**Background**

Our customer is a brand that sells gadgets and toys online. It wants a foldable camera quadcopter for beginners: small enough for a coat pocket, flown from a remote, with the picture on a phone. Buyers fly in living rooms and in calm, dry weather outdoors. They crash often. Most returns in this trade are for parts broken in the parcel or in the first week.

**Goals**

- 200,000 a year, to sell at about 40 euros. It should cost no more than 13 euros to make, battery included.
- Folded, body and arms fit within 140 × 75 × 65 mm. The rotors may reach past this, but nothing has to be taken off to fold it.
- No more than 125 g ready to fly.
- 12 minutes of hovering on one charge.
- With a fresh battery, full lift is at least 1.4 times the weight.
- Live 720p picture. The camera is aimed by hand, anywhere from level to straight down.
- It holds its height by itself and notices a wall ahead.

**Constraints**

- The arms open and close without tools, and stay where they are put, in the parcel and in flight.
- The battery is changed by hand, cannot go in the wrong way up, and charges from an ordinary 5 V USB port while a second one flies.
- It survives a 1 m drop in its box and a 1 m fall onto a hard floor. Damaged rotor parts can be replaced by the customer with a small screwdriver.
- Toy safety to EN 71-1, with hair and fingers kept out of the drives. Battery transport to UN 38.3.
- The maker has its own moulding shop, toolroom and assembly lines. It buys pressed, turned, headed, cast and machined metal, circuit boards, motors, cells, printing and packaging from regular suppliers.

The designer's answer:

**What has to be lifted, and what pulls on the arms**

I aim at 95 g but size the drives for 110 g, because thin mouldings leave little to trim later. Hovering then takes 110 g × 9.81 / 4 = 0.27 N from each rotor. Full thrust is 0.46 N each.

An arm carries that thrust 69 mm from its fold: 0.46 × 69 = 32 N mm. The rotor's drag also tries to turn the arm about its fold, with at most 4.5 mN m. These flight loads are small. The parcel and the floor will decide the breakages, and those need drop tests.

**Four arms in two layers**

The rotors are 106 mm across, so their centres must stand well apart. Opened, they are 155 mm apart in front, 168 mm behind and 137 mm lengthwise, which leaves 31 mm between front and rear discs.

Folding all four arms in one layer puts a 16 mm pod beside another arm's 10 mm root on each side of a 31 mm waist: 31 + 2 × (16 + 10) = 83 mm, against 75 allowed. So the front arms fold rearward on an upper level, and the rear arms fold forward beneath them. The folded rear rotors' caps clear the front arms' pivot bosses by 1.15 mm. The front arms carry long legs and the rear ones short feet, so the craft stands level.

**A motor that lies down**

Cost rules out brushless motors, which need a three-phase driver each. A brushed coreless motor needs one transistor. The 7 × 20 mm size gives 0.95 mN m rated, but a rotor takes 2.3 mN m in hover, so it cannot drive the rotor directly.

A 9-tooth pinion on a 36-tooth gear gives 4:1. At 85 % efficiency that is 0.95 × 4 × 0.85 = 3.2 mN m rated, and 4.5 at the 2.2 A current limit. Full thrust takes about 2.3 × 0.46 / 0.27 = 3.9 mN m, so it is for bursts only.

An upright motor with its shaft is 25 mm tall, while the pod is about 15 mm deep. That adds 10 mm to each layer and makes the folded craft about 77 mm high, over the limit of 65. The motor therefore lies along the arm, and its pinion drives a crown gear on the upright rotor shaft. The gear sits above the pinion, so thrust lifts it away from the mesh.

The shaft is 1.5 mm stainless wire, headed with a collar and notched near its top, in two bought bronze bushes. In flight the collar bears on the upper bush; pushes from above go into the lower one.

**Blades that swing away**

A rigid rotor laid along the folded craft would stand 38 mm past the front arms' tips and would take every knock stiffly. Each polypropylene blade instead turns freely on a 3 mm post and is flung out by its spin. A blade of about 0.4 g, centred 25 mm from the shaft, pulls with 0.0004 × 0.025 × 691² = 5 N at 6,600 rpm. The post is held at both ends, in the hub and in the cap. One screw on top frees both blades.

A hub pressed onto its shaft would not come off with a screwdriver. This one slides on, and a 1.4 mm screw from the side lies across the shaft's notch. It locks the hub against turning and lifting by its shape, not by its squeeze. In a neck of 4.8 mm only 0.5 mm of plastic would lie outside this screw; 7 mm leaves 1.6 mm. A slide in the hub's mould forms the screw's seat and hole.

**Folds that hold themselves**

Each arm root turns on a hollow 7 mm trunnion above and a 4 mm pin below, about 10.7 mm apart, so the thrust moment becomes a side force of 32 / 10.7 = 3 N. The motor's plug passes through the trunnion's 5.1 mm bore, and folding only twists the leads.

A springy finger of the body clicks into a groove at each end of the travel, and stops moulded on the body end it. The open groove lies 5° past the stop, so the finger keeps pressing the arm home. I estimate 20 mN m of hold against the 4.5 that the rotor can apply. No spring, screw or metal pin is needed, which serves the price.

**Three orange mouldings**

The body is a bottom shell, a frame with a deck, and a top shell. The rear arms are trapped between the first two and the front arms between the last two. Six screws from below hold the body together.

At 200,000 a year, moulds pay for themselves, so body, arms and covers are moulded ABS with walls of about 1 mm. This asks for draft and small radii at the main inside corners. The detent noses are formed by tapered mould pins through the slots in front of them. Each cover fits left and right arms alike, one hub serves both directions of spin, and the camera case is two identical halves. Arms and blades do need two hands.

**Small parts at high speed**

The pinion is moulded nylon, the crown gear moulded acetal; both are too many and too small to cut one by one. The battery contacts are stamped brass, tinned.

**A battery that can only go in one way**

The cell is a bought 3.7 V, 850 mAh pouch with its protection board, in a closed ABS case that slides in from the tail. A rib underneath stops it going in upside down. Pinching the ribbed end frees the latch. Its charger takes 0.4 A, which an ordinary USB port gives.

With every motor at its limit the craft draws about 9.3 A, so the battery socket and the board's supply plug are rated for 10 A.

**Eyes, board and wires**

The camera hangs between two cheeks under the nose. Two O-rings, squeezed from 1.0 to 0.8 mm, hold its angle, and lugs stop it at level and at 90° down. A bought Wi-Fi module sends the picture.

The flight board stands on posts above the deck, under the button. It carries a gyro, a barometer for height, the radio, four motor drivers and the motors' cut-off. An infrared emitter below the camera and a receiver in the nose look for walls. Motor plugs have a pitch of 1.25 mm; lamps, emitter and receiver have 1.5 mm, so neither series fits the other's sockets.

If firmware alone stopped the motors, a hung controller could leave them running. All four therefore draw their current through one more transistor, rated for 20 A. It conducts only while the button's latch is on and a separate watchdog timer gets the controller's pulses. A press on the button, or 0.1 s without a pulse, opens it with no help from the firmware. At full throttle it costs 7.6 A × 0.007 Ω = 0.05 V, about 2 % of the lift.

**Putting it together, and taking it apart**

Motor, gears and shaft go into each arm, then its cover goes on with four screws. The frame lies on its back for the rear arms and bottom shell, and is turned over for camera, boards and front arms. Every plug is then pushed in from above. The top shell follows, and the front propellers are slid on and screwed last, with the arms open. The battery slides in at the end.

A blade change takes one screw, a hub change two. A motor change means opening the top shell, for a rear arm the bottom shell as well, and taking the arm out, so it is a workshop job.

**Check against the brief**

- Folded size: met as long as there are no guards, 125 × 66 × 57 mm without blades, with the front hubs standing crosswise. Whether folded guards fit into the 9 mm of width and 8 mm of height that remain is still to be checked. The blades are loose and can stand out, so a pulp tray in the box holds them.
- Folding without removing parts: met; the guards will have to stay on too.
- Mass: to be weighed. The aim is 95 g; the estimate from the pieces is 109 g. Both are under 125 g, and the higher one leaves 16 g for guards.
- Hover time: to be tested. 3.15 Wh / 14 W = 13.5 minutes to empty, so 12 minutes uses 89 % of the cell and leaves little reserve. Guards of 10 g in all would use up even that: hover power grows roughly with the weight to the power 1.5, so 119 g instead of 110 g takes 15.75 W and empties the cell in 12 minutes. The guarded craft therefore needs a larger cell, or as much weight taken off its mouldings, before release.
- Lift: 4 × 0.46 / 1.08 = 1.7 times the weight with 3.7 V at the motors, and an estimated 1.6 on a fresh cell after voltage sag; to be tested. With 10 g of guards the latter falls to 1.6 × 110 / 119 = 1.5, close to the 1.4 asked. Late in a flight, with warm motors, I expect only 1.2. With those guards it would be 1.2 × 110 / 119 = 1.1, which leaves little for climbing and steering. The cell voltage at which the controller must land the craft is still to be worked out.
- Camera: 720p and the full 90° of tilt, met. Live link, height hold and wall sensing: to be tested.
- Arms without tools: met, in a set order: the front arms open first and fold last. Their hold in parcel and flight: to be tested.
- Battery change by hand: met by the pinched latch, though how many changes it lasts has to be tested. Keying: met, as the rib stands out 1 mm and the case has only 0.3 mm of play in height. USB charging: met, with 0.4 A of the 0.5 A that a USB 2.0 port gives.
- Rotor parts replaced with a small screwdriver: met for blades, caps and hubs. The hub's grip and balance have to be tested. Missed for a bent shaft or a damaged crown gear, which come out only after the arm: the cover must be divided, so that its part under motor and pod comes off alone, as the pinion lies below the gear and has to come out first.
- Drops and falls: to be tested. The thin arm roots and front legs are the places to watch.
- EN 71-1, with hair and fingers kept out of the drives: missed. The gears are enclosed, but the blades can be reached. Each arm needs a guard that keeps fingers and hair off its blades and itself folds up, since a rigid one round a 106 mm rotor would run into the body or the guard opposite; its shape has to be worked out, and its weight will cost lift and hover time. The motors' cut-off has to be tested with a hung controller.
- UN 38.3: to be tested.
- Calm, dry weather: nothing is sealed, so rain is excluded.
- Cost: not shown against the 13 euros; pieces, moulds and assembly have yet to be priced. Brushed motors, moulded folds, shared covers and hubs, and headed shafts serve it.

The model that follows still has bare blades. I hold back its release until they are guarded, because someone could be hurt.

design.py (build123d, millimetres) builds the pieces and their assembly, and ends with product, the parts list, where each made piece names the folder of its shop programs. Its other words: bodies: what moves as one, the first standing still; joins: how the copies of a body hold; joints: a tree, each at 0 in the pose drawn; after: joints that move first; holds_by: the pair that keeps a setting, or hand, or load; flexible: thin and springy; stops: copies that meet at the end of a range; couples: gears, screws, belts and cables; followers: pushed along until they touch; cables: drawn only; order: each copy with the way it comes from, and how far; show: about six seconds of the product at work; comes_out: pulls right out; bends: pressed aside as the other moves; limbs: a latch, tab or flap that bends as part of its piece; yearly: how many are made in a year; spec: the ratings, loads, sizes and flows of such a product; drives: what moves each axis; tools: tool points with their payload; balances: it walks, flies, swims or balances; tolerances: datums, sizes and fits that matter, by piece. Part 1 of 3:

FILE: design.py
"""Folding toy quadcopter, folded. The nose points to -y; +x is the craft's left side."""
import math
from functools import cache

from build123d import *


WALL = 1.0
DRAFT = 0.6
COVE, RIB_COVE = 0.5, 0.3  # radii of inside corners: between walls, and at the roots of ribs and bosses
PLAY = 0.15  # between mouldings that slide on each other
CUT = Mode.SUBTRACT

# Axes. An arm's own frame has its fold at the origin, x along it and z = 0 at the seam to its cover.
FOLD_X = 22
FRONT_Y, FRONT_Z, FRONT_SWING = -19.5, 33.5, 125
REAR_Y, REAR_Z, REAR_SWING = 46, 5, 115
SPLAY = 1.5  # a folded arm points this far outward
FOLD_STOP = 7.2  # and meets its stop this far from the fold
ARM_L = 69
HINGE_R = 5.7
BLADE_L = 47.5
CAMERA_Y, CAMERA_Z, CAMERA_TILT = -44.5, 24.5, 90

# Screws, thread-forming: diameter, pilot hole, clearance hole, boss
SMALL_D, SMALL_PILOT, SMALL_CLEAR, SMALL_BOSS = 1.4, 1.1, 1.6, 3.3
BODY_D, BODY_PILOT, BODY_CLEAR, BODY_BOSS = 1.7, 1.35, 1.9, 3.6
SHORT_SCREW_L, COVER_SCREW_L, BODY_SCREW_L = 4, 5, 5
WELL_D, PILOT_L = 3.5, BODY_SCREW_L - WALL + 0.6

# Arm
ARM_W, ARM_H, ARM_DRAFT = 9.6, 9.5, 2
ROOT_R, ROOT_H, ROOT_BORE = 5.2, 7.1, 6.4
RAMP = (9.3, 19.8)  # where the arm rises from its root, on its outer and its inner side
TRUNNION_D, TRUNNION_H, WIRE_WAY = 7, 2.4, 5.1  # the motor's plug passes through the bore
PIN_D, PIN_L = 4, 2.6  # the lower pivot, which runs in a boss under its floor
POD_R, POD_H, STEP_R, STEP_H, TOWER_R, TOWER_H = 8, 10, 6.6, 11.7, 2.5, 13.4
SLOT_L, SLOT_W, SLOT_PITCH, SLOT_Y, SLOT_X = 4, 1.4, 5.8, 2.7, 51.3
LUG_X, LUG_Y, LUG_H, PEG_H = ARM_L - 7.3, 6, 4.5, 9
ROOT_SCREW_X = 28
TIP_SCREW_X = {"front": ARM_L + 13.7, "rear": ARM_L + 9.2}
BLOCK_END, BLOCK_W, BLOCK_H = ARM_L + 15.5, 8.2, 7.3
LEG_TOP_T, LEG_FOOT_T = 5.4, 4.2
LEG_WEB_X = TIP_SCREW_X["front"] - 1.9  # the floor of the leg's channel, which passes the screw's head and the driver
COVER_H, DISH_H, COVER_STEP, HEEL_R, HEEL_T = 2.2, 3.5, 12.3, 4.1, 1.1
# Detent: a wedge on a springy finger of the body clicks 0.75 deep into V-grooves of the arm's root, and holds about 20 mN m
FINGER_T, FINGER_W, FINGER_SLIT, NOSE_TIP, NOSE_W, NOSE_Z = 1.3, 6.5, 1, 4.25, 2.6, 5.6
GROOVE_PAST = 5  # the open groove lies so far past the stop: the finger stays bent by 0.5 and presses the arm onto it
SLOT_END = FOLD_X - 3.7  # the opening before a finger is wide enough for a tapered pin of the mould
REAR_FINGER_X, STRIP_X = 16.4, 11.3  # a rear finger stands on the end of a strip of the floor, which bends with it

# Drive: coreless motor 7 x 20 along the arm, pinion and crown gear of module 0.3
MOTOR_D, MOTOR_L, MOTOR_SHAFT, MOTOR_E, MOTOR_NOSE = 7, 20, 1, 5, 2.5
MOTOR_X, MOTOR_Z = ARM_L - 8.2, 4.4  # the middle of its front face
# the cover's screws squeeze the can between four pairs of saddles
SADDLES, SADDLE_T, SADDLE_D = [SLOT_X + k * SLOT_PITCH for k in (-1.5, -0.5, 0.5, 1.5)], 1.2, MOTOR_D - 0.08
MODULE, PRESSURE, PINION_TEETH, CROWN_TEETH, SHIFT, BACKLASH = 0.3, 20, 9, 36, 0.4, 0.08
RATIO = CROWN_TEETH / PINION_TEETH
PINION_L = 3.3
PINION_X = MOTOR_X + MOTOR_E - PINION_L  # pressed on flush with the shaft's end, 0.7 clear of the motor's front stop
CROWN_IN, CROWN_OUT, CROWN_HUB = 5.2, 6.1, 3.4
SHAFT_D, SHAFT_L, SHAFT_Z, COLLAR_D, COLLAR_T = 1.5, 19.7, -2.2, 2.4, 0.5
NOTCH_X, NOTCH_H = 0.4, 1.5  # the shaft's notch for the hub's screw: its floor, from the axis, and its height
BUSH_D, BUSH_L = 3, 3
LOWER_BUSH_Z, UPPER_BUSH_Z = WALL - DISH_H, 9.4
# The crown gear is pressed up to the shaft's collar and lies over the pinion. In flight the collar rises by LIFT and bears on the upper bush.
# At rest the gear sinks by the remaining end play, within its backlash, and its hub stands on the lower bush, which takes pushes from above.
END_PLAY, LIFT = 0.15, 0.1
CROWN_TOP, CROWN_BOTTOM = UPPER_BUSH_Z - LIFT - COLLAR_T, LOWER_BUSH_Z + BUSH_L + END_PLAY - LIFT
CROWN_ROOT, CROWN_WEB = CROWN_TOP - MOTOR_Z - 1.85, 1.1  # the floor of its teeth, down from its top
# press fits on the diameter: bushes, each shut in between a shoulder and the gear; the gear's knurled seat; the pinion, on the motor's smooth shaft
BUSH_TIGHT, KNURL_TIGHT, PINION_TIGHT = 0.04, 0.015, 0.05
PINION_BAND = 0.03  # its bore is held to this, plus or minus

# Rotor, from the blades' middle plane
BLADE_Z = 20.65
EYE_D, EYE_H, POST_D = 6.2, 2.8, 3
GATE_FLAT = 0.3  # on the eye's inner side, so that the gate's vestige clears the hub
GAP = EYE_H / 2 + PLAY
CAP_W, CAP_WAIST, CAP_T, CAP_HOLE = 6.8, 8.6, 1.3, 2.85
HUB_T, HUB_D, HUB_DROP = 1.1, 4.8, 7
HUB_NECK, HUB_SLIP = 7, 0.05  # the neck under the blades, and the play of its bore on the shaft
HUB_SCREW_AT = (NOTCH_X + SMALL_D / 2 + 0.02, 2.2, -4.8)  # under the head of the screw that lies across the shaft's notch
CAP_SEAT, HUB_TOP = GAP - 0.2, GAP - 1.2  # the cap's screw bears on the first and draws the cap onto the second
BLADE_T, TIP_T, CAMBER = 1.1, 0.85, 0.06  # an aerofoil: its thickness at the root and at the tip
TAIL_T, EDGE_T, BEVEL_L = 0.74, 0.25, 0.9  # it keeps the least wall that fills, up to the bevel of its trailing edge
# along the blade, then y and z of the leading edge and of the trailing edge
BLADE_NECK, BLADE_WIDE, BLADE_TIP = (2, 2.2, 0.5, -2.2, -0.3), (13.5, 3.9, 1.3, -8.2, -3.2), (BLADE_L, 2.8, -2.3, -3.3, -3.9)
OVAL_L, OVAL_W = 8.6, 5.2
BLADE_LEAD, BLADE_LAG = 119.5, 113.5  # a blade swings so far forward and back before it meets the hub

# Body: three mouldings, one above the other
LOW_SEAM, DECK, HIGH_SEAM = REAR_Z + ROOT_H + 0.3, 28.5, FRONT_Z + ROOT_H + 0.4
BELLY_TOP, SHELF_TOP = REAR_Z - HEEL_T - PLAY, FRONT_Z - HEEL_T - PLAY
BELLY, SHELF = BELLY_TOP - WALL, SHELF_TOP - WALL
WAIST, HULL_FRONT, TAIL, TALL_WALL = 15.4, -34, 57.5, 1.25
LIP_X, LIP_Y, LIP_H, SPIGOT_H = WAIST - 0.7, 29, 0.8, 1.2  # lips and spigots locate the bottom shell on the frame
# left halves of the plans, from nose to tail: x, y, corner radius
HEAD_PLAN = [(8.5, -59.1, 16), (16, -56.4, 6), (25, -45.3, 5), (26.4, -32, 30)]
TUB_PLAN = [(15.2, 25, 30), (13.8, 50, 6), (9, 56.5, 6)]
SHOULDER, NECK = (27.2, -12, 3.5), (15.2, 1.5, 3)
TOP_PLAN = [*HEAD_PLAN, SHOULDER, NECK, *TUB_PLAN]
TOP_LEAN = [14, 14, 14, 10, 9, 12, 22, 20, 20, 20]  # of each side, from the nose's to the tail's
HULL_PLAN = [(WAIST, HULL_FRONT, 3), (WAIST, 32.5, 3), (27.2, 44, 4), (27.2, 51, 4), (21.5, TAIL, 3)]
BELLY_PLAN = [(WAIST, HULL_FRONT, 3), (WAIST, 36.5, 3), (25.2, 42.5, 3), (26.6, 51.7, 3), (21.5, TAIL, 3)]
RIDGE = [(-63, 42.2), (-55, 46.3), (-46, 48.8), (-35, 50), (-22, 50.3), (-10, 49.9), (4, 48.8), (25, 46.9), (45, 45.1), (60, 43.8)]  # y, z
CROWN_R, CREASE_R = 170, 1.2
JAW = [(-63, 39.3), (-45, 39.3), (-30, SHELF), (-8, SHELF)]  # the head's underside: y, z
SHELF_PLAN = [(26.7, -16.5, 3), (21, -11, 3), (17.3, -9.5, 3)]
SCOOP_W, SCOOP_FRONT, SCOOP_BACK, SCOOP_Z = 25, -42, -33.4, 47.9
VENTS, VENT_PITCH, VENT_W, VENT_L = 9, 2.9, 1.7, 2
EYE_AT, EYE_LONG, EYE_HIGH = (21.4, -48.8, 43.7), 7, 3.8
BUTTON_Y, BUTTON_D, BUTTON_TOP = 4, 6.9, 48.7
# The button can rise by its play and clicks after its stroke; a rib of the frame carries the board under the switch
BUTTON_T, STEM_D, BUTTON_PLAY, BUTTON_STROKE = 1.2, 2, 0.25, 0.25
GATE_STEP, RIM_T = 0.6, 0.6  # under its rim the head steps in, so that the gate's vestige clears the shell
LEDGE_Z, GUIDE_Z = BUTTON_TOP - BUTTON_T - BUTTON_STROKE - 0.3, 44
CHIN_PLAN, CHIN_Z = [(5.3, -58, 1), (11.5, -53, 2), (11.5, HULL_FRONT + 2, 0)], 34.5
CHEEK_IN, CHEEK_OUT, CHEEK_FRONT, CHEEK_Z, KNOB_D, KNOB_X = 8.3, 13, -56, 18.5, 9, 15.2
SENSOR_D, SENSOR_Y, SENSOR_L = 5, -60.1, 5.5
SENSOR_Z = HIGH_SEAM - SENSOR_D / 2
EMITTER_AT = (5.8, HULL_FRONT + 2.2, LOW_SEAM)  # it looks ahead under the camera, where the head screens it from the receiver
LAMP_AT, LAMP_Z = (18, -48), JAW[0][1] + WALL
NECK_Y = -27.5
# screws from below: x, y, and the height at which a well meets its boss
TOP_SCREWS = [(10, NECK_Y, HIGH_SEAM + 3), (-10, NECK_Y, HIGH_SEAM + 3), (0, 49.5, HIGH_SEAM - 2)]
BELLY_SCREWS = [(0, -29.5, DECK - WALL), (17.6, 53.3, DECK - 6), (-17.6, 53.3, DECK - 6)]
REAR_WIRE_X, NOSE_WIRE_Y = 9.6, -24  # holes in the deck, each wide enough for its plugs

# Camera, in the frame of one half of its case: x through the lens, z along the tilt axis
RING_CORD, RING_GAP = 1, 0.8  # the O-rings between case and cheeks are squeezed by a fifth
CHEEK_FACE = CHEEK_IN + (LAMP_Z - CAMERA_Z) * math.tan(math.radians(DRAFT))
CASE_L, CASE_H, CASE_R, CASE_W, STUB_D, STUB_L = 13, 12, 3.2, CHEEK_FACE - RING_GAP, 3, 5.9
SEAT_D, SEAT_END, STOP_IN, STOP_OUT = STUB_D + 0.1, KNOB_X - 1.4, 3.1, 4.1
MODULE_W, MODULE_BACK, MODULE_FRONT, LENS_D, LENS_FRONT = 8.4, -1, 2, 6.5, 7
OUTLET = (MODULE_BACK, 3.2)  # the cable leaves the module here, rising backward at 45 degrees

# Battery module and its contacts
PACK_W, PACK_FRONT, PACK_BACK, PACK_Z, PACK_H, PACK_WALL, PACK_NOSE = 27.8, -15, TAIL + 6, 14.6, 11.7, 0.95, 1
GRIP_RIBS, GRIP_PITCH, GRIP_W, GRIP_H = 3, 2.2, 1.1, 0.8  # above and below the end that stands out; the first ones stop on the tail
PACK_FLOOR = PACK_Z - PACK_H / 2 + PACK_WALL
CELL_T, CELL_W, CELL_L, CELL_Y, CELL_BOARD_L, CELL_BOARD_T = 8, 25, 46, 0, 4.5, 3.6  # an 802544 with its protection board; it has over 10 % of room to swell
LATCH_W, LATCH_T, LATCH_ROOT, LATCH_BEND, LATCH_GAP, LATCH_SLIT, BARB_W, BARB_H = 15, 1.7, 42.5, 4.5, 1.9, 1.2, 10.6, 0.85
KEY_X, KEY_W, KEY_H = 8.6, 1.1, 1  # a rib under the case, so that it can't go in upside down
JACK_W, JACK_L, JACK_H, JACK_NOSE_W, JACK_NOSE_H, CLIP_H, CLIP_T, TAG_L = 13, 6, 5.4, 11, 3.4, 2.2, 0.2, 3
TAB_W, TAB_T, TAB_X, TAB_REACH, CONTACT_Y = 2.8, 0.5, 3.2, 11, PACK_FRONT - 5  # flat tab 2.8 x 0.5 to DIN 46244
CHARGER_AT, CHARGER_L, CHARGER_W, USB_W, USB_H = (4.4, 53.5), 17, 10, 7.5, 2.6  # micro-USB B socket
RAIL_X, TOP_RAIL_X = 10.3, 6.4

# Flight board
BOARD_W, BOARD_L, BOARD_T, BOARD_Y, BOARD_Z = 25, 58, 0.8, 7, 32.3
BOARD_TOP = BOARD_Z + BOARD_T
BOARD_HOLES = [(-9.8, -7.5), (9.8, -7.5), (-9.8, 21.5), (9.8, 21.5)]
SWITCH_H = 4.3
PIN_PITCH, PLUG_T, SOCKET_H, PLUG_TOP = 1.25, 2.2, 4.2, 5.7  # wire-to-board plugs of 1.25 mm pitch
WIDE_PITCH, WIDE_T = 1.5, 1.8  # a wider, thinner series for lamps, emitter and receiver: no plug fits a socket of the other series
# sockets: x, y, turn
MOTOR_SOCKETS = {"left front": (9.6, -17.5, 270), "right front": (-9.6, -17.5, 270), "left rear": (9.6, 33.2, 270), "right rear": (-9.6, 33.2, 270)}
LAMP_SOCKETS = [(9.6, -1.5, 90), (-9.6, -1.5, 90)]
SENSOR_SOCKET, VIDEO_SOCKET, EMITTER_SOCKET, SUPPLY_SOCKET = (3.9, -6.2, 0), (-3.6, -6.5, 0), (4.7, -10.9, 0), (0, -15.5, 180)
SUPPLY_PITCH, SUPPLY_L, SUPPLY_W, SUPPLY_H, SUPPLY_TOP = 2.5, 6.2, 3.4, 5.5, 9  # socket and plug with round pins of 1 mm
AERIAL_AT, AERIAL_L = (-2.5, 33), 31  # a quarter wave at 2.4 GHz
BAROMETER_AT, BAROMETER_H, FOAM_W, FOAM_H = (-9, 6), 0.95, 4, 2

# Video module: it bridges an opening of the deck under the board, and its sockets stand up behind the board
VIDEO_W, VIDEO_L, VIDEO_Y, VIDEO_T = 15, 30, 28, 1.3
MODULE_SOCKETS = {"supply": (4, 40.5), "camera": (-3.6, 40.5)}


def both(half):
    """The whole of a symmetric plan, anticlockwise, from its left half."""
    return [*half, *[(-p[0], *p[1:]) for p in reversed(half)]]


def pair(x, y):
    return [(x, y), (-x, y)]


def oblong(x0, x1, y0, y1, r=0):
    (x0, x1), (y0, y1) = sorted((x0, x1)), sorted((y0, y1))
    return [(x0, y0, r), (x1, y0, r), (x1, y1, r), (x0, y1, r)]


def sided(corners, side):
    """The corners as they are (1), or mirrored to the right side (-1)."""
    return corners if side > 0 else [(-p[0], *p[1:]) for p in reversed(corners)]


def tan(degrees):
    return math.tan(math.radians(degrees))


def outline(corners, z=0, inset=0):
    """A face at height z through corners (x, y, radius), anticlockwise. Its sides move in by inset: one number, or one for the side that leads to each corner."""
    n, edges, ends = len(corners), [], []
    insets = inset if isinstance(inset, list) else [inset] * n
    spots = [Vector(c[0], c[1], z) for c in corners]
    for k, spot in enumerate(spots):
        a, b = (spot - spots[k - 1]).normalized(), (spots[(k + 1) % n] - spot).normalized()
        turn, before, after = a.cross(b).Z, insets[k], insets[(k + 1) % n]
        spot = spot + (b * before - a * after) / turn
        if len(corners[k]) < 3 or not corners[k][2]:
            ends.append((spot, spot))
            continue
        radius = max(corners[k][2] - math.copysign(1, turn) * (before + after) / 2, 0.3)
        half = math.acos(a.dot(b)) / 2
        ends.append((spot - a * radius * math.tan(half), spot + (b - a).normalized() * radius * (1 / math.cos(half) - 1), spot + b * radius * math.tan(half)))
    for k, end in enumerate(ends):
        edges += [Edge.make_line(ends[k - 1][-1], end[0]), *([Edge.make_three_point_arc(*end)] if len(end) == 3 else [])]
    return Face(Wire(edges))


def pad(corners, z0, z1, draft=DRAFT, inset=0, mode=Mode.ADD):
    """An extrusion that has its outline at z0 and narrows toward z1."""
    if not draft:
        return extrude(outline(corners, z0, inset), z1 - z0, dir=(0, 0, 1), mode=mode)
    return loft([outline(corners, z0, inset), outline(corners, z1, inset + abs(z1 - z0) * tan(draft))], ruled=True, mode=mode)


def boss(spots, z0, z1, d, draft=DRAFT, mode=Mode.ADD):
    """Round bosses or holes, d across at z0, that narrow toward z1."""
    height, solids = abs(z1 - z0), []
    for x, y in spots:
        plane = Plane((x, y, z0), x_dir=(0.6, 0.8, 0), z_dir=(0, 0, z1 - z0))
        solids.append(Solid.make_cone(d / 2, d / 2 - height * tan(draft), height, plane) if draft else Solid.make_cylinder(d / 2, height, plane))
    add(solids, mode=mode)


def hole(spots, z0, z1, d, draft=0):
    boss(spots, z0, z1, d, draft, CUT)


def level(edges, z):
    """Those of the edges that lie at height z."""
    return edges.filter_by(lambda e: abs((e @ 0).Z - z) + abs((e @ 0.5).Z - z) < 1e-4)


def pocket(corners, z0, z1, draft, inset, floor, mode=CUT, radius=COVE):
    """A pad whose edges at the height of floor are rounded: cut away, it leaves a cove there."""
    with BuildPart(mode=Mode.PRIVATE) as room:
        pad(corners, z0, z1, draft, inset)
        fillet(level(room.edges(), floor), radius)
    add(room.part, mode=mode)


def rib(corners, crest, floor, inset=0):
    """A rib that has its outline, moved in by inset, at its crest, widens toward the floor, and runs into it in a cove."""
    with BuildPart(mode=Mode.PRIVATE) as body:
        ground = pad(corners, floor, floor + math.copysign(WALL, floor - crest), 0, -1)
        pad(corners, crest, floor, -DRAFT, inset)
        fillet(level(body.edges(), floor) - level(ground.edges(), floor), RIB_COVE)
        add(ground, mode=CUT)
    add(body.part)


def post(spots, crest, floor, d):
    """Round bosses, d across at the crest, that widen toward the floor and run into it in a cove."""
    way, foot = math.copysign(1, floor - crest), d / 2 + abs(floor - crest) * tan(DRAFT)
    with BuildPart(mode=Mode.PRIVATE) as body:
        profile = [(0, crest), (d / 2, crest), (foot, floor, RIB_COVE), (foot + 0.5, floor), (foot + 0.5, floor + way * 0.1), (0, floor + way * 0.1)]
        turned(profile if way > 0 else profile[::-1])
        pad(oblong(-d, d, -d, d), floor, floor + way, 0, mode=CUT)
    add([Pos(spot) * Rot(0, 0, 50) * body.part for spot in spots])


def wells(screws, skin):
    """Hollow towers that rise from a floor whose underside lies at skin, and take the screws' heads."""
    for x, y, z in screws:
        post([(x, y)], z, skin + WALL, WELL_D + 2 * WALL)
        hole([(x, y)], z - WALL, skin, WELL_D, -DRAFT)
        hole([(x, y)], z - WALL, z, BODY_CLEAR)


def bar(start, way, d, length, mode=Mode.ADD):
    add(Solid.make_cylinder(d / 2, length, Plane(start, z_dir=way)), mode=mode)


def across(profile, x0, x1, mode=Mode.ADD):
    """A side profile (y, z, radius), extruded from x0 to x1."""
    return extrude(Plane.YZ * outline(profile, x0), x1 - x0, dir=(1, 0, 0), mode=mode)


def turned(profile, x=0, mode=Mode.ADD):
    """A profile (r, z, radius), revolved about the upright through x."""
    return revolve(Plane.XZ.shift_origin((x, 0, 0)) * outline(profile), Axis((x, 0, 0), (0, 0, 1)), mode=mode)


def polar(r, degrees, x=0, y=0):
    return x + r * math.cos(math.radians(degrees)), y + r * math.sin(math.radians(degrees))


def poles(socket, pitch=PIN_PITCH):
    """The places of plus and minus in a two-pole socket: plus is always pin 1."""
    x, y, turn = socket
    return polar(-pitch / 2, turn, x, y), polar(pitch / 2, turn, x, y)


# ---------------------------------------------------------------- body

def open_side(end, along, off=0):
    """A point by that side of the opened left arm which meets the body."""
    y, way, hand = (FRONT_Y, 90 - SPLAY - FRONT_SWING, -1) if end == "front" else (REAR_Y, SPLAY - 90 + REAR_SWING, 1)
    return polar(ARM_W / 2 + off, way + 90 * hand, *polar(along, way, FOLD_X, y))


def wedge(degrees, back, x=0, y=0):
    """Plan of a detent's nose or groove, with flanks at 45 degrees. It points at the fold through (x, y) from the direction given."""
    apex, half = NOSE_TIP - 0.17, NOSE_W / 2
    corners = [(apex, 0, 0.4), (apex + half, -half, 0), (back, -half, 0), (back, half, 0), (apex + half, half, 0)]
    return [(*polar(aside, degrees + 90, *polar(along, degrees, x, y)), radius) for along, aside, radius in corners]


# each fold: y and z of the arms, the way they point when folded, then x of the finger's face and z of its foot
FOLDS = {"front": (FRONT_Y, FRONT_Z, 1, WAIST, DECK), "rear": (REAR_Y, REAR_Z, -1, REAR_FINGER_X, BELLY)}


def finger_slot(side, end, x):
    """The opening round a detent finger, from x outward. The mould forms the nose through it."""
    y, half = FOLDS[end][0], FINGER_W / 2 + FINGER_SLIT
    return sided(oblong(x, SLOT_END, y - half, y + half), side)


def fold_seats(end):
    """On the floor under both arm roots: pivot boss, detent finger, and the stop for the folded arm."""
    y, z, toward, face, foot = FOLDS[end]
    floor, half, top = z - HEEL_T - PLAY, FINGER_W / 2, z + ROOT_H
    boss(pair(FOLD_X, y), floor - WALL / 2, floor - PIN_L, PIN_D + 0.3 + 2 * WALL, 1)
    hole(pair(FOLD_X, y), floor - PIN_L, floor, PIN_D + 0.2)
    for side in (1, -1):
        if end == "front":
            pad(finger_slot(side, end, WAIST - 2.4), foot, HIGH_SEAM, 0, mode=CUT)
        else:
            pad(finger_slot(side, end, STRIP_X), foot, floor + RIB_COVE, 0, mode=CUT)
            pad(sided(oblong(STRIP_X, face - FINGER_T / 2, y - half, y + half), side), foot, floor, 0)
        leans = {foot: 0, top: (top - foot) * tan(DRAFT)}
        loft([outline(sided(oblong(face - FINGER_T + d, face + d, y - half + d, y + half - d), side), h) for h, d in leans.items()], ruled=True)
        pad(sided(wedge(180, FOLD_X - face + 0.1, FOLD_X, y), side), z + NOSE_Z, top, 0)
        reach = FOLD_X - ARM_W / 2 + FOLD_STOP * tan(SPLAY) - 0.02
        pad(sided(oblong(WAIST - 0.9, reach, y + toward * FOLD_STOP, y + toward * (FOLD_STOP + 1.2)), side), floor, z + 1.5, 0)


@cache
def canopy(wall=0):
    """The top shell's skin, moved in by wall: leaning sides under a crowned back."""
    leans = [*TOP_LEAN, *TOP_LEAN[-2:0:-1]]
    with BuildPart() as back:
        with BuildSketch(Plane.YZ):
            with BuildLine():
                ridge = Spline([(y, z - wall * (1.1 if y < -50 else 1)) for y, z in RIDGE])
                Polyline(ridge @ 1, (RIDGE[-1][0], DECK), (RIDGE[0][0], DECK), ridge @ 0)
            make_face()
        axis = Axis((0, 0, BUTTON_TOP - CROWN_R), (0, 1, 0))
        crowned = revolve(axis=axis, revolution_arc=24, mode=Mode.PRIVATE).rotate(axis, -12)
        loft([outline(both(TOP_PLAN), z, [wall / math.cos(math.radians(a)) + (z - HIGH_SEAM) * tan(a) for a in leans]) for z in (HIGH_SEAM - wall, 51)], ruled=True)
        add(crowned, mode=Mode.INTERSECT)
        if wall in (0, WALL):
            fillet(max(back.faces().filter_by(lambda f: f.center().Z > HIGH_SEAM + 1), key=lambda f: f.area).edges(), COVE if wall else CREASE_R)
    return back.part


def scoop(grow=0):
    """Side profile of the air scoop on the forehead."""
    return [(SCOOP_FRONT - 4, SCOOP_Z + 1.9 - grow), (SCOOP_BACK - VENT_L, SCOOP_Z - grow), (SCOOP_BACK + grow * 1.2, SCOOP_Z + VENT_L - grow),
            (SCOOP_BACK + grow * 1.2, 52), (SCOOP_FRONT - 4, 52)]


def emitter_seat(grow=0, mode=CUT):
    """Half of it lies in the frame and half in the bottom shell."""
    bar((EMITTER_AT[0], HULL_FRONT - 1, LOW_SEAM), (0, 1, 0), 3.1 + grow, 3, mode)


def make_top_shell():
    roof, socket = 51, FRONT_Z + ROOT_H + PLAY
    with BuildPart() as inside:
        across(scoop(WALL), -SCOOP_W / 2 - WALL, SCOOP_W / 2 + WALL)
        boss([(0, BUTTON_Y)], LEDGE_Z - 1.1, roof, BUTTON_D + 2.4, -DRAFT)
        boss([(0, BUTTON_Y)], GUIDE_Z, LEDGE_Z, STEM_D + 2.7, -DRAFT)
        for x, y, z in TOP_SCREWS:
            boss([(x, y)], z, roof, BODY_BOSS, -DRAFT)
        boss(pair(FOLD_X, FRONT_Y), socket, roof, TRUNNION_D + 2.2, -DRAFT)
        for side in (1, -1):
            pad(sided(oblong(FOLD_X, SHOULDER[0], FRONT_Y - 3.9, FRONT_Y + 3.9), side), HIGH_SEAM, roof, -DRAFT)
            # fingers that hold the camera's stubs down
            pad(sided(oblong(SEAT_END - 1.6, SEAT_END - 0.15, CAMERA_Y - 1.45, CAMERA_Y + 1.45), side), CAMERA_Z + 0.9, roof, -DRAFT)
            # tongues that locate the shell in the frame
            pad(sided(oblong(WAIST - 2.35, WAIST - 1.4, 6, 12), side), HIGH_SEAM - 1.5, roof, -DRAFT)
            pad(sided(oblong(WAIST - 1.6, WAIST, 6, 12), side), HIGH_SEAM, roof, -DRAFT)
        bar((-KNOB_X, CAMERA_Y, CAMERA_Z), (1, 0, 0), SEAT_D, 2 * KNOB_X, CUT)
        add(canopy(WALL / 2) + Solid.make_box(80, 140, HIGH_SEAM - CAMERA_Z, Plane((-40, -70, CAMERA_Z))), mode=Mode.INTERSECT)
    with BuildPart() as shell:
        add(canopy())
        add(canopy(WALL), mode=CUT)
        add(inside.part)
        across(scoop(), -SCOOP_W / 2, SCOOP_W / 2, CUT)
        with BuildSketch(Plane.XY.offset(SCOOP_Z - 2)):
            with Locations((0, SCOOP_BACK - VENT_L / 2)), GridLocations(VENT_PITCH, 1, VENTS, 1):
                Rectangle(VENT_W, VENT_L - 0.2)
        extrude(amount=5, mode=CUT)
        hole([(0, BUTTON_Y)], LEDGE_Z, roof, BUTTON_D + 0.3, -DRAFT)
        hole([(0, BUTTON_Y)], LEDGE_Z, GUIDE_Z, STEM_D + 0.5, -DRAFT)
        for x, y, z in TOP_SCREWS:
            hole([(x, y)], z, z + PILOT_L, BODY_PILOT)
        for side in (1, -1):
            with BuildPart(mode=Mode.PRIVATE) as seat:
                boss([(side * FOLD_X, FRONT_Y)], socket, roof, TRUNNION_D + 0.2)
                pad(sided(oblong(FOLD_X - 5, FOLD_X, FRONT_Y - 1.3, FRONT_Y + 1.3), side), socket, roof)  # the motor leads leave here
                add(canopy(WALL - 0.05), mode=Mode.INTERSECT)
            add(seat.part, mode=CUT)
            # the oval eye at each corner of the nose: a dish round a low dome
            (x0, y0, _), (x1, y1, _) = HEAD_PLAN[1:3]
            along = Vector(side * (x1 - x0), y1 - y0).normalized()
            normal = Vector(side * along.Y, -side * along.X, tan(TOP_LEAN[2])).normalized()
            facet = Plane((side * x0, y0, HIGH_SEAM), x_dir=along, z_dir=normal)
            facet = facet.shift_origin(Vector(side * EYE_AT[0], *EYE_AT[1:]).project_to_plane(facet))
            loft([Face(Wire.make_ellipse(EYE_LONG / 2 - d, EYE_HIGH / 2 - d, facet.offset(h))) for d, h in ((-0.1, 0.05), (0.4, -0.2))], ruled=True, mode=CUT)
            add(Solid.make_cone(1.25, 0.6, 0.3, facet.offset(-0.25)))
    return shell.part


def jaw_profile(lift=0):
    bends = [(y + lift * 0.25, z + lift, lift) for y, z in JAW[1:3]]
    return [(JAW[0][0], JAW[0][1] + lift), *bends, (JAW[-1][0], JAW[-1][1] + lift), (JAW[-1][0], HIGH_SEAM + 2), (JAW[0][0], HIGH_SEAM + 2)]


@cache
def head(wall=0):
    """The frame's head under the top shell, with chin and cheeks, moved in by wall."""
    with BuildPart() as body:
        pad(both([*HEAD_PLAN, *SHELF_PLAN]), HIGH_SEAM, DECK, 1.5, wall)
        across(jaw_profile(wall), -30, 30, Mode.INTERSECT)
        if wall == WALL:
            sides = body.faces().filter_by(lambda f: abs(f.normal_at().Z) < 0.5)
            fillet(body.faces().filter_by(lambda f: f.normal_at().Z < -0.5).edges().filter_by(lambda e: e in sides.edges()), COVE)
            pocket(both([(x, y, r and r + wall) for x, y, r in CHIN_PLAN]), HIGH_SEAM - 0.5, CHIN_Z + wall, 1, wall, CHIN_Z + wall, Mode.ADD, RIB_COVE)
        else:
            pad(both(CHIN_PLAN), HIGH_SEAM - 0.5, CHIN_Z + wall, 1, wall)
        for side in (1, -1):
            with BuildPart(mode=Mode.PRIVATE) as cheek:
                pad(sided(oblong(CHEEK_IN, CHEEK_OUT, CHEEK_FRONT - 5, HULL_FRONT + 5), side), LAMP_Z + wall, CHEEK_Z - 1, inset=wall)
                across([(CHEEK_FRONT + 3.5 + wall, CHEEK_Z + wall, 4.5 - wall), (HULL_FRONT + 0.6 - 1.6 * wall, CHEEK_Z + wall),
                        (HULL_FRONT + 0.9 - 1.6 * wall, HIGH_SEAM + 1), (CHEEK_FRONT + wall, HIGH_SEAM + 1)], -30, 30, Mode.INTERSECT)
                flank = max(cheek.faces(), key=lambda f: side * f.center().X)
                fillet(flank.edges().filter_by(lambda e: e.center().Z < LAMP_Z - 1 and e.center().Y < HULL_FRONT - 3), 2.2 - wall)
                if wall == WALL:
                    inner, back = min(cheek.faces(), key=lambda f: side * f.center().X), cheek.faces().sort_by(Axis.Y)[-1]
                    fillet((inner + back).edges().filter_by(lambda e: e.center().Z < LAMP_Z - 1), COVE)
            add(cheek.part)
        if not wall:  # the cheeks run into the jaw in a cove
            jaw = body.faces().filter_by(lambda f: f.normal_at().Z < -0.5 and f.bounding_box().max.Z > JAW[0][1] - 0.1)
            fillet(jaw.edges().filter_by(lambda e: CHEEK_IN + 0.5 < abs(e.center().X) < CHEEK_OUT + 0.1 and CHEEK_FRONT < e.center().Y < HULL_FRONT - 1), COVE)
    return body.part


def tub_plan():
    return both([(NECK[0], NECK_Y, 0), *TUB_PLAN])


def neck_plan():
    return both([HULL_PLAN[0], (WAIST, NECK_Y + 3.5, 0)])


def frame_room(wall):
    """All that the frame holds above its deck, out to wall from its skin."""
    with BuildPart() as room:
        add(head(wall))
        floor = DECK + wall - WALL
        pocket(neck_plan(), floor, CHIN_Z + 2, -DRAFT, wall * TALL_WALL, floor, Mode.ADD)
        pocket(tub_plan(), floor, HIGH_SEAM, -DRAFT, wall * TALL_WALL, floor, Mode.ADD)
        pad(oblong(-12, 12, NECK_Y - 2, NECK_Y + 4), floor, HIGH_SEAM, 0)
    return room.part


def trough(d, top):
    """A side profile that is round below the camera's axis and opens upward."""
    r, flare = d / 2, (top - CAMERA_Z) * tan(DRAFT)
    return [(CAMERA_Y - r + 0.01, CAMERA_Z - r, r - 0.02), (CAMERA_Y + r - 0.01, CAMERA_Z - r, r - 0.02), (CAMERA_Y + r + flare, top), (CAMERA_Y - r - flare, top)]


def camera_seat():
    """Side profile of the seat in each cheek: the stub lies in its trough; the case's lug meets the ledge at one end of the tilt and the front wall at the other."""
    r, flare = SEAT_D / 2, (HIGH_SEAM - CAMERA_Z) * tan(DRAFT)
    corners = [(-r, -r, r - 0.02), (r, -r, r - 0.02), (r, 0.3), (STOP_IN - 0.4, 0.3), (STOP_IN - 0.4, -r), (STOP_OUT + 0.6, -r),
               (STOP_OUT + 0.6 + flare, HIGH_SEAM - CAMERA_Z), (-r - flare, HIGH_SEAM - CAMERA_Z)]
    return [(CAMERA_Y + y, CAMERA_Z + z, *radius) for y, z, *radius in corners]


def camera_window():
    return oblong(-CHEEK_IN + 0.06, CHEEK_IN - 0.06, CAMERA_Y - LENS_FRONT - 0.5, HULL_FRONT - 0.6)


def make_frame():
    under, rear_socket = DECK - WALL, REAR_Z + ROOT_H + PLAY
    with BuildPart() as frame:
        pad(both(HULL_PLAN), DECK, LOW_SEAM)
        pad(neck_plan(), DECK, CHIN_Z + 2, -DRAFT)
        pad(both([(WAIST, NECK_Y, 0), (WAIST, SHELF_PLAN[-1][1] - 0.1, 0)]), DECK, SHELF + 0.5, 0)
        with BuildPart(mode=Mode.PRIVATE) as tub:
            rib(tub_plan(), HIGH_SEAM, DECK, inset=(HIGH_SEAM - DECK) * tan(DRAFT))
            pad(both(HULL_PLAN), DECK, HIGH_SEAM, 0, mode=Mode.INTERSECT)
        add(tub.part)
        add(head())
        for side in (1, -1):
            # the knob on each cheek runs up to the head
            with BuildPart(mode=Mode.PRIVATE) as knob:
                across(trough(KNOB_D, LAMP_Z), -30, 30)
                pad(sided(oblong(CHEEK_OUT - 0.5, KNOB_X, CAMERA_Y - 6, CAMERA_Y + 6), side), LAMP_Z, CHEEK_Z, 1, mode=Mode.INTERSECT)
            add(knob.part)
        with BuildPart(mode=Mode.PRIVATE) as collar:
            bar((0, SENSOR_Y + 0.5, SENSOR_Z), (0, 1, 0), SENSOR_D + 1.9, 3)
            pad(oblong(-5, 5, SENSOR_Y, SENSOR_Y + 4), CHIN_Z, SENSOR_Z, 0, mode=Mode.INTERSECT)
            pad(oblong(-SENSOR_D / 2 - 0.95, SENSOR_D / 2 + 0.95, SENSOR_Y + 0.5, SENSOR_Y + 2.5), SENSOR_Z, HIGH_SEAM, 0)
        add(collar.part)
        add(frame_room(WALL), mode=CUT)
        pocket(both(HULL_PLAN), under, LOW_SEAM, -DRAFT, TALL_WALL, under)
        pad(camera_window(), CHIN_Z - 3, HIGH_SEAM, 0, mode=CUT)
        # windows for the front arms, their front walls being the stops of the opened arms
        inner, outer = NECK[0] - 2, NECK[0] + 0.05
        window = [(inner, FRONT_Y - 3), open_side("front", 2.9, 0.3), open_side("front", 14, 0.3), (31, 0), (outer, 0), (outer, FRONT_Y + 4), (inner, FRONT_Y + 4)]
        stop = [(16.9, FRONT_Y - 5.6), *[open_side("front", *at) for at in ((3.4, 1.3), (9.2, 1.3), (8.6, 0), (2.9, 0))], (17.3, FRONT_Y - 4.4)]
        stop_root = [stop[0], stop[1], open_side("front", 8.3, 1.3), open_side("front", 8.3, 0.2), open_side("front", 2.9, 0.2), stop[-1]]
        for side in (1, -1):
            rib(sided(stop_root, side), SHELF_TOP + 1, SHELF_TOP, 0.03)
            pad(sided(window, side), SHELF_TOP, HIGH_SEAM, 0, mode=CUT)
            pad(sided(stop, side), SHELF_TOP, HIGH_SEAM)
            pad(sided(oblong(NECK[0] - TALL_WALL + 0.05, NECK[0] - 0.03, FRONT_Y + 4, SHELF_PLAN[-1][1] + 0.5), side), SHELF_TOP, HIGH_SEAM)
        fold_seats("front")
        # seats of the camera's stubs, the sensor and the lamps
        across(camera_seat(), -CHEEK_IN - 1.5, CHEEK_IN + 1.5, CUT)
        bar((-SEAT_END, CAMERA_Y, CAMERA_Z), (1, 0, 0), SEAT_D + 0.02, 2 * SEAT_END, CUT)
        pad(oblong(-SEAT_END, SEAT_END, CAMERA_Y - SEAT_D / 2 - 0.02, CAMERA_Y + SEAT_D / 2 + 0.02), CAMERA_Z, HIGH_SEAM, -DRAFT, mode=CUT)
        bar((0, SENSOR_Y, SENSOR_Z), (0, 1, 0), SENSOR_D + 0.1, 3.6, CUT)
        pad(oblong(-SENSOR_D / 2 - 0.05, SENSOR_D / 2 + 0.05, SENSOR_Y, SENSOR_Y + 3.6), SENSOR_Z, HIGH_SEAM, 0, mode=CUT)
        hole(pair(*LAMP_AT), LAMP_Z - 2, LAMP_Z, 3.1)
        # under the deck: sockets of the rear arms, screw bosses, the battery's upper rails and its opening
        boss(pair(FOLD_X, REAR_Y), rear_socket, under, TRUNNION_D + 2.1, -DRAFT)
        for x, y, z in BELLY_SCREWS:
            boss([(x, y)], z, z + PILOT_L + WALL, BODY_BOSS, -DRAFT if z < under else DRAFT)
            hole([(x, y)], z, z + PILOT_L, BODY_PILOT)
        for side in (1, -1):
            pad(sided([(20.4, 42.6), (22.2, 40.3), (26.3, 44.2), (26.3, 49.4), (FOLD_X, 49.4)], side), LOW_SEAM, under, -DRAFT)
            pad(sided(oblong(FOLD_X - 5, FOLD_X, REAR_Y - 1.3, REAR_Y + 1.3), side), rear_socket, under, mode=CUT)
            rib(sided(oblong(TOP_RAIL_X - 0.5, TOP_RAIL_X + 0.45, PACK_FRONT + 5, TAIL - 0.8), side), PACK_Z + PACK_H / 2 + PLAY, under)
            pad(sided(oblong(WAIST - 2, LIP_X + 0.05, -LIP_Y - 0.3, LIP_Y + 0.3), side), LOW_SEAM, LOW_SEAM + LIP_H + PLAY, 3, mode=CUT)
        emitter_seat()
        hole(pair(FOLD_X, REAR_Y), rear_socket, under, TRUNNION_D + 0.2, DRAFT)
        pad(oblong(-PACK_W / 2 - 0.3, PACK_W / 2 + 0.3, TAIL - 2, TAIL + 1), LOW_SEAM, PACK_Z + PACK_H / 2 + PLAY, mode=CUT)
        # on the deck: the board's posts, the rib under its switch, holes for screws, leads and air
        post(BOARD_HOLES, BOARD_Z, DECK, SMALL_BOSS)
        hole(BOARD_HOLES, BOARD_Z, DECK, SMALL_PILOT)
        wells(TOP_SCREWS, under)
        rib(oblong(0.8 - WAIST, WAIST - 0.8, BUTTON_Y - 0.5, BUTTON_Y + 0.5), BOARD_Z, DECK)
        pad(oblong(-6, 6, NOSE_WIRE_Y - 2.5, NOSE_WIRE_Y + 3.5, 1.5), under, DECK, 0, mode=CUT)
        for y0, y1 in ((-17, BUTTON_Y - 2), (BUTTON_Y + 2, 45)):
            pad(oblong(-4.8, 4.8, y0, y1, 2), under, DECK, 0, mode=CUT)
        for side in (1, -1):
            pad(sided(oblong(REAR_WIRE_X - 2.3, REAR_WIRE_X + 2.3, REAR_Y - 2.5, REAR_Y + 3, 1), side), under, DECK, 0, mode=CUT)
            for y0, y1 in ((-15, -10.5), (-4.5, BUTTON_Y - 2), (BUTTON_Y + 2, 18.5), (24.5, 40)):
                pad(sided(oblong(8, 12, y0, y1, 1.5), side), under, DECK, 0, mode=CUT)
    return frame.part


def make_bottom_shell():
    under, rail, rim = DECK - WALL, PACK_Z - PACK_H / 2 - PLAY, (DECK - LOW_SEAM) * tan(DRAFT)
    with BuildPart() as shell:
        pad(both(BELLY_PLAN), LOW_SEAM, BELLY, 1, rim)
        fillet(shell.faces().sort_by(Axis.Z)[0].edges(), 0.8)
        pocket(both(BELLY_PLAN), LOW_SEAM, BELLY_TOP, 1, rim + WALL, BELLY_TOP)
        # windows for the rear arms, their rear walls being the stops of the opened arms; the battery's rails
        inner, outer, ahead = WAIST - 1.6, WAIST + 0.6, REAR_Y - FOLD_STOP
        window = [(inner, ahead), (outer, ahead), (outer, 30), (31, 30), open_side("rear", 12, 0.3), open_side("rear", 2.9, 0.3), (inner, REAR_Y + 4)]
        stop = [open_side("rear", *at) for at in ((2.9, 0), (5.2, 0), (4.7, 1.3), (2.9, 1.3))]
        for side in (1, -1):
            pad(sided(window, side), BELLY_TOP, LOW_SEAM, 0, mode=CUT)
            pad(sided(stop, side), BELLY_TOP, LOW_SEAM)
            rib(sided(oblong(RAIL_X - 0.5, RAIL_X + 0.5, PACK_FRONT - 0.5, TAIL - 0.8), side), rail, BELLY_TOP)
            pad(sided(oblong(WAIST - rim - WALL, LIP_X, -LIP_Y, LIP_Y), side), LOW_SEAM, LOW_SEAM + LIP_H, 3)
        emitter_seat()
        pad(oblong(-PACK_W / 2 - 0.25, PACK_W / 2 + 0.25, TAIL - 2, TAIL + 1), rail, LOW_SEAM, -DRAFT, mode=CUT)
        pad(oblong(KEY_X - KEY_W / 2 - 0.4, KEY_X + KEY_W / 2 + 0.4, TAIL - 2, TAIL + 1), rail - KEY_H - 0.2, rail, 0, mode=CUT)
        # the battery's end wall runs from side to side; a spine ties it and the contacts' bosses to the front well, and parts the contacts
        pad(oblong(-RAIL_X, RAIL_X, PACK_FRONT - 1.15, PACK_FRONT - PLAY), PACK_Z + 0.8, BELLY_TOP, -DRAFT)
        rib(oblong(0.9 - WAIST, WAIST - 0.9, PACK_FRONT - 1.15, PACK_FRONT - PLAY), LOW_SEAM - 0.5, BELLY_TOP)
        rib(oblong(-0.48, 0.48, BELLY_SCREWS[0][1] + WELL_D / 2 + 0.6, PACK_FRONT - 0.5), PACK_Z + 0.8, BELLY_TOP)
        pad(oblong(-TAB_X, TAB_X, CONTACT_Y - 0.5, CONTACT_Y + 0.5), PACK_Z - 1, BELLY_TOP, -DRAFT)
        for x, _ in pair(TAB_X, 0):
            pad(oblong(x - TAB_W / 2 - 0.1, x + TAB_W / 2 + 0.1, PACK_FRONT - 2, PACK_FRONT + 1), PACK_Z - TAB_T / 2, PACK_Z + 1, 0, mode=CUT)
        post(pair(TAB_X, CONTACT_Y), PACK_Z - TAB_T / 2, BELLY_TOP, SMALL_BOSS)
        hole(pair(TAB_X, CONTACT_Y), PACK_Z, PACK_Z - SHORT_SCREW_L - 0.3, SMALL_PILOT)
        # screw wells, the driver's way to the top shell's screws, and vents
        for x, y, _ in BELLY_SCREWS:
            pad(oblong(x - 2, x + 2, y, TAIL - 0.7 if y > 0 else HULL_FRONT + 0.7), LOW_SEAM, BELLY_TOP, -DRAFT)
        wells(BELLY_SCREWS, BELLY)
        fold_seats("rear")
        for x, y, z in BELLY_SCREWS[1:]:
            boss([(x, y)], z, z + SPIGOT_H, WELL_D + 2 * WALL)
            hole([(x, y)], z, z + SPIGOT_H, BODY_BOSS + 0.06, -5)
        hole([spot[:2] for spot in TOP_SCREWS], BELLY, BELLY_TOP, WELL_D + 1)
        with BuildSketch(Plane.XY.offset(BELLY)):
            with Locations((0, 16)), GridLocations(3, 19, 6, 3):
                SlotOverall(17, 1.6, rotation=90)
        extrude(amount=WALL, mode=CUT)
    return shell.part


def make_button():
    """Its top lies at z = 0, and its stem rests on the switch."""
    foot, r = BOARD_TOP + SWITCH_H - BUTTON_TOP, STEM_D / 2
    with BuildPart() as button:
        turned([(0, foot), (r - 0.2, foot), (r, foot + 0.3), (r + 0.1, -BUTTON_T), (BUTTON_D / 2 - GATE_STEP - 0.02, -BUTTON_T), (BUTTON_D / 2 - GATE_STEP, -RIM_T),
                (BUTTON_D / 2, -RIM_T), (BUTTON_D / 2 - 0.02, 0, 0.4), (0, 0)])
    return button.part


def o_ring(bore):
    with BuildPart() as ring:
        Torus((bore + RING_CORD) / 2, RING_CORD / 2)
    return ring.part


def make_button_ring():
    """It grips the stem under the shell and keeps the button in"""
    return o_ring(STEM_D)


# ---------------------------------------------------------------- arms

def beam(wall, mode):
    """The arm's channel, low at the root and rising over a slanted ramp."""
    half = ARM_W / 2 - wall
    top = half - (ARM_H - wall) * tan(ARM_DRAFT)
    with BuildPart(mode=Mode.PRIVATE) as body:
        across([(-half, 0), (half, 0), (top, ARM_H - wall, 1.2 - wall * 0.8), (-top, ARM_H - wall, 1.2 - wall * 0.8)], 2 * wall, ARM_L - 3)
        slant = (RAMP[1] - RAMP[0]) / 2
        pad([(-9, -ARM_W), (RAMP[0] - slant + wall / 2, -ARM_W), (RAMP[1] + slant + wall / 2, ARM_W), (-9, ARM_W)], ROOT_H - wall, ARM_H + 1, -50, mode=CUT)
    add(body.part, mode=mode)


def cover_screws(end):
    return [(ROOT_SCREW_X, 0), (LUG_X, LUG_Y), (LUG_X, -LUG_Y), (TIP_SCREW_X[end], 0)]


def pod_profile(wall):
    lean = POD_H * tan(ARM_DRAFT)
    return [(0, 0), (POD_R - wall, 0), (POD_R - wall - lean, POD_H - wall, 0.6), (STEP_R - wall, POD_H - wall),
            (STEP_R - wall - 0.1, STEP_H - wall, 0.5), (0, STEP_H - wall)]


def arm_room(wall):
    with BuildPart() as room:
        beam(wall, Mode.ADD)
        boss([(0, 0)], 0, ROOT_H - wall, 2 * ROOT_R - wall * (2 * ROOT_R - ROOT_BORE), ARM_DRAFT)
        turned(pod_profile(wall), ARM_L)
    return room.part

@cache
def arm(end):
    """The left front arm, or the right rear one: folded, it has the body on its +y side."""
    swing, bush_top = FRONT_SWING if end == "front" else REAR_SWING, UPPER_BUSH_Z + BUSH_L
    with BuildPart() as body:
        beam(0, Mode.ADD)
        boss([(0, 0)], 0, ROOT_H, 2 * ROOT_R, ARM_DRAFT)
        boss([(0, 0)], ROOT_H, ROOT_H + TRUNNION_H, TRUNNION_D, 0)
        chamfer(body.faces().filter_by(lambda f: abs(f.center().Z - ROOT_H - TRUNNION_H) < 1e-4 and f.center().X < 1).edges(), 0.3)
        turned(pod_profile(0), ARM_L)
        turned([(0, STEP_H), (TOWER_R + 1, STEP_H), (TOWER_R + 0.9, STEP_H + 0.9), (TOWER_R + 0.1, STEP_H + 0.9), (TOWER_R, TOWER_H, 0.4), (0, TOWER_H)], ARM_L)
        lugs = cover_screws(end)[1:3 if end == "front" else 4]
        boss(lugs, 0, LUG_H, SMALL_BOSS, 1)
        boss([((x - ARM_L) * 0.92 + ARM_L, y * 0.92) for x, y in lugs], 0, PEG_H, 2.55, 1)
        if end == "front":
            pad(oblong(ARM_L + 3, BLOCK_END, -BLOCK_W / 2, BLOCK_W / 2, 1), 0, BLOCK_H, ARM_DRAFT)
            block_top = body.faces().filter_by(lambda f: abs(f.center().Z - BLOCK_H) < 1e-4 and f.center().X > ARM_L + POD_R)
            fillet(block_top.edges().filter_by(lambda e: e.center().X > ARM_L + POD_R + 0.5), 0.6)
            pad(oblong(ARM_L + POD_R, BLOCK_END - WALL, WALL - BLOCK_W / 2, BLOCK_W / 2 - WALL), 0, BLOCK_H - WALL, ARM_DRAFT, mode=CUT)
            boss(cover_screws(end)[3:], 0, BLOCK_H - WALL + 0.1, SMALL_BOSS - 0.4, -DRAFT)
        add(arm_room(WALL), mode=CUT)
        hole([(0, 0)], ROOT_H + TRUNNION_H, 0, WIRE_WAY, -0.5)
        # detent grooves: the folded one runs through, so that the arm drops in past the finger
        pad(wedge(90 + SPLAY, ROOT_R + 1), 0, ROOT_H, -0.5, -0.02, CUT)
        pad(wedge(90 + SPLAY + swing + GROOVE_PAST, ROOT_R + 1), NOSE_Z - 0.5, ROOT_H, 0, mode=CUT)
        # bush seat, motor saddles, end stops and screw holes
        boss([(ARM_L, 0)], UPPER_BUSH_Z + 0.2, STEP_H - WALL / 2, BUSH_D + 2.1, -DRAFT)
        hole([(ARM_L, 0)], UPPER_BUSH_Z, bush_top, BUSH_D - BUSH_TIGHT)
        hole([(ARM_L, 0)], bush_top, TOWER_H, BUSH_D - 0.6)
        ceiling, back = ARM_H - WALL / 2, MOTOR_X - MOTOR_L
        for x in SADDLES:
            pad(oblong(x - SADDLE_T / 2, MOTOR_X + WALL if x == SADDLES[-1] else x + SADDLE_T / 2, -3.9, 3.9), MOTOR_Z - 0.01, ceiling, -DRAFT)
        pad(oblong(back - 1.2, back - 0.1, -0.55, 0.55), MOTOR_Z - 1, ceiling, -DRAFT)
        bar((back, 0, MOTOR_Z), (1, 0, 0), SADDLE_D, MOTOR_L + 0.05, CUT)
        bar((MOTOR_X - 0.5, 0, MOTOR_Z), (1, 0, 0), MOTOR_NOSE + 0.1, 2, CUT)
        boss(cover_screws(end)[:1], 0, ceiling, SMALL_BOSS - 0.1, -DRAFT)
        hole(cover_screws(end), 0, LUG_H - WALL, SMALL_PILOT)
        with BuildSketch(Plane.XY.offset(ARM_H - WALL - 0.3)):
            with Locations((SLOT_X, 0)), GridLocations(SLOT_PITCH, 2 * SLOT_Y, 3, 2):
                RectangleRounded(SLOT_L, SLOT_W, 0.4)
        extrude(amount=2, mode=CUT)
    return body.part


def make_left_front_arm():
    return arm("front")


def make_right_front_arm():
    with BuildPart() as body:
        add(mirror(arm("front"), Plane.XZ, mode=Mode.PRIVATE))
    return body.part


def make_right_rear_arm():
    return arm("rear")


def make_left_rear_arm():
    with BuildPart() as body:
        add(mirror(arm("rear"), Plane.XZ, mode=Mode.PRIVATE))
    return body.part


def cover(end):
    """The tray that closes an arm from below: it carries the lower pivot, the motor's saddles and the lower bush."""
    half, floor = ARM_W / 2, WALL - COVER_H
    with BuildPart() as body:
        boss([(0, 0)], -HEEL_T, 0, 2 * HEEL_R, 0)
        pad([(0, -HEEL_R), (4, -half), (COVER_STEP + 2, -half), (COVER_STEP + 2, half), (4, half), (0, HEEL_R)], -HEEL_T, 0, 0)
        loft([outline(oblong(COVER_STEP + d, ARM_L - 3, -half + d / 4, half - d / 4), z) for d, z in ((0, -HEEL_T), (1.5, -COVER_H))], ruled=True)
        pad(oblong(COVER_STEP, ARM_L - 3, -half, half), -HEEL_T, 0, 0)
        turned([(0, -DISH_H), (POD_R - 0.15, -DISH_H, 0.8), (POD_R, 0), (0, 0)], ARM_L)
        boss(cover_screws(end)[1:], 0, -COVER_H, SMALL_BOSS + 0.2, 1)
        boss([(0, 0)], -HEEL_T, -HEEL_T - PIN_L, PIN_D, 0)
        chamfer(body.faces().filter_by(lambda f: abs(f.center().Z + HEEL_T + PIN_L) < 1e-4 and f.center().X < 1).edges(), 0.3)
        if end == "front":
            # the leg: a channel that is open at the tip's side
            foot, wide = -FRONT_Z, BLOCK_W / 2
            pad(oblong(ARM_L + 3, BLOCK_END, -wide, wide, 1), 0, -COVER_H, 0)
            loft([outline(oblong(BLOCK_END - LEG_TOP_T, BLOCK_END, -wide, wide, 1), -COVER_H),
                  outline(oblong(BLOCK_END - 0.5 - LEG_FOOT_T, BLOCK_END - 0.5, -wide + 0.35, wide - 0.35, 1), foot)], ruled=True)
            pad(oblong(LEG_WEB_X, BLOCK_END + 3, -wide + 1.4, wide - 1.4), foot, -COVER_H, 0.55, mode=CUT)
        else:
            boss([(ARM_L, 0)], -DISH_H, -REAR_Z, 4.6, 10)  # foot
        pad(oblong(COVER_STEP + 2.5, ARM_L - 3, -half + 1.1, half - 1.1), floor, 0, 0, mode=CUT)
        # the lip that centres the cover in the pod, and the spigot in the root
        boss([(ARM_L, 0)], 0, 0.9, 2 * (POD_R - WALL) - 0.16, 0)
        hole([(ARM_L, 0)], 0.9, WALL - DISH_H, 2 * (POD_R - 2 * WALL) - 0.05, 1)
        pad(oblong(ARM_L - POD_R - 1, ARM_L - 3, -half + 1.1, half - 1.1), floor, 0.9, 0, mode=CUT)
        boss([(0, 0)], 0, 1, ROOT_BORE - 0.2, 0)
        hole([(0, 0)], 1, 0, ROOT_BORE - 2.1)
        hole([(0, 0)], 0, -PIN_L, PIN_D - 2)
        boss([(ARM_L, 0)], WALL - DISH_H, LOWER_BUSH_Z + BUSH_L - 0.2, BUSH_D + 2, 0)
        hole([(ARM_L, 0)], LOWER_BUSH_Z, 1, BUSH_D - BUSH_TIGHT)
        boss(cover_screws(end)[:1], floor, 0, SMALL_BOSS + 0.2, 0)
        # the motor's saddles, and vents between them
        for x in SADDLES:
            pad(oblong(x - SADDLE_T / 2, x + SADDLE_T / 2, -half + 1.1, half - 1.1), floor, 0, 0)
            pad(oblong(x - SADDLE_T / 2, x + SADDLE_T / 2, -half + 1.4, half - 1.4), 0, floor + 3, 0)
            pad(oblong(x - (SLOT_PITCH + SLOT_L) / 2, x - (SLOT_PITCH - SLOT_L) / 2, -2.4, 2.4, 0.4), floor, -COVER_H, 0, mode=CUT)
        bar((MOTOR_X - MOTOR_L, 0, MOTOR_Z), (1, 0, 0), SADDLE_D, MOTOR_L, CUT)
        hole(cover_screws(end), -COVER_H, 0, SMALL_CLEAR)
    return body.part


def make_front_cover():
    return cover("front")


def make_rear_cover():
    return cover("rear")


# ---------------------------------------------------------------- drive

PITCH_R = MODULE * PINION_TEETH / 2
BASE_R = PITCH_R * math.cos(math.radians(PRESSURE))
TIP_R, GAP_R = PITCH_R + MODULE * (0.9 + SHIFT), PITCH_R - MODULE * (1.25 - SHIFT)


def half_tooth(r):
    """Half the angle, in radians, that a pinion tooth takes at radius r."""
    involute = lambda a: math.tan(a) - a
    return (math.pi / 2 + 2 * SHIFT * tan(PRESSURE)) / PINION_TEETH + involute(math.radians(PRESSURE)) - involute(math.acos(min(BASE_R / r, 1)))


def make_pinion():
    flank = lambda r, way: polar(r, way * math.degrees(half_tooth(r)))
    with BuildPart() as pinion:
        with BuildSketch(mode=Mode.PRIVATE) as tooth:
            with BuildLine():
                for way in (1, -1):
                    Line(flank(GAP_R - 0.2, way), flank(BASE_R, way))
                    Spline([flank(BASE_R + (TIP_R - BASE_R) * (k / 4) ** 1.5, way) for k in range(5)])
                Line(flank(TIP_R, 1), flank(TIP_R, -1))
                Line(flank(GAP_R - 0.2, 1), flank(GAP_R - 0.2, -1))
            make_face()
        with BuildSketch():
            Circle(GAP_R)
            with PolarLocations(0, PINION_TEETH):
                add(tooth.sketch)
            Circle((MOTOR_SHAFT - PINION_TIGHT) / 2, mode=CUT)
        extrude(amount=PINION_L)
    return pinion.part


def make_crown_gear():
    """Drawn teeth up. At each radius a tooth is that of the rack which rolls on the pinion there."""
    axis, length, bore = CROWN_TOP - MOTOR_Z, CROWN_TOP - CROWN_BOTTOM, (SHAFT_D - KNURL_TIGHT) / 2
    root, tip, sections = CROWN_ROOT, axis - GAP_R - 0.09, []
    for r in (CROWN_IN, (CROWN_IN + CROWN_OUT) / 2, CROWN_OUT):
        rolling = r / RATIO
        half = lambda z: rolling * (math.pi / PINION_TEETH - half_tooth(rolling)) - BACKLASH / 2 + (axis - rolling - z) * math.tan(math.acos(BASE_R / rolling))
        foot = min(half(root), math.pi * r / CROWN_TEETH - 0.03)
        sections.append(Plane.YZ * outline([(-foot, root - 0.1), (foot, root - 0.1), (foot + 1e-3, root), (half(tip), tip), (-half(tip), tip),
                                            (-foot - 1e-3, root)], r))
    with BuildPart() as gear:
        turned([(bore, 0), (CROWN_HUB / 2, 0), (CROWN_HUB / 2, root - CROWN_WEB), (CROWN_OUT + 0.05, root - CROWN_WEB),
                (CROWN_OUT + 0.05, root), (CROWN_IN - 0.1, root), (CROWN_IN - 0.3, root - 0.15),
                (CROWN_HUB / 2 + 0.05, root - 0.15), (CROWN_HUB / 2 - 0.05, length), (bore, length)])
        tooth = loft(sections, ruled=True, mode=Mode.PRIVATE)
        with PolarLocations(0, CROWN_TEETH):
            add(tooth)
    return gear.part
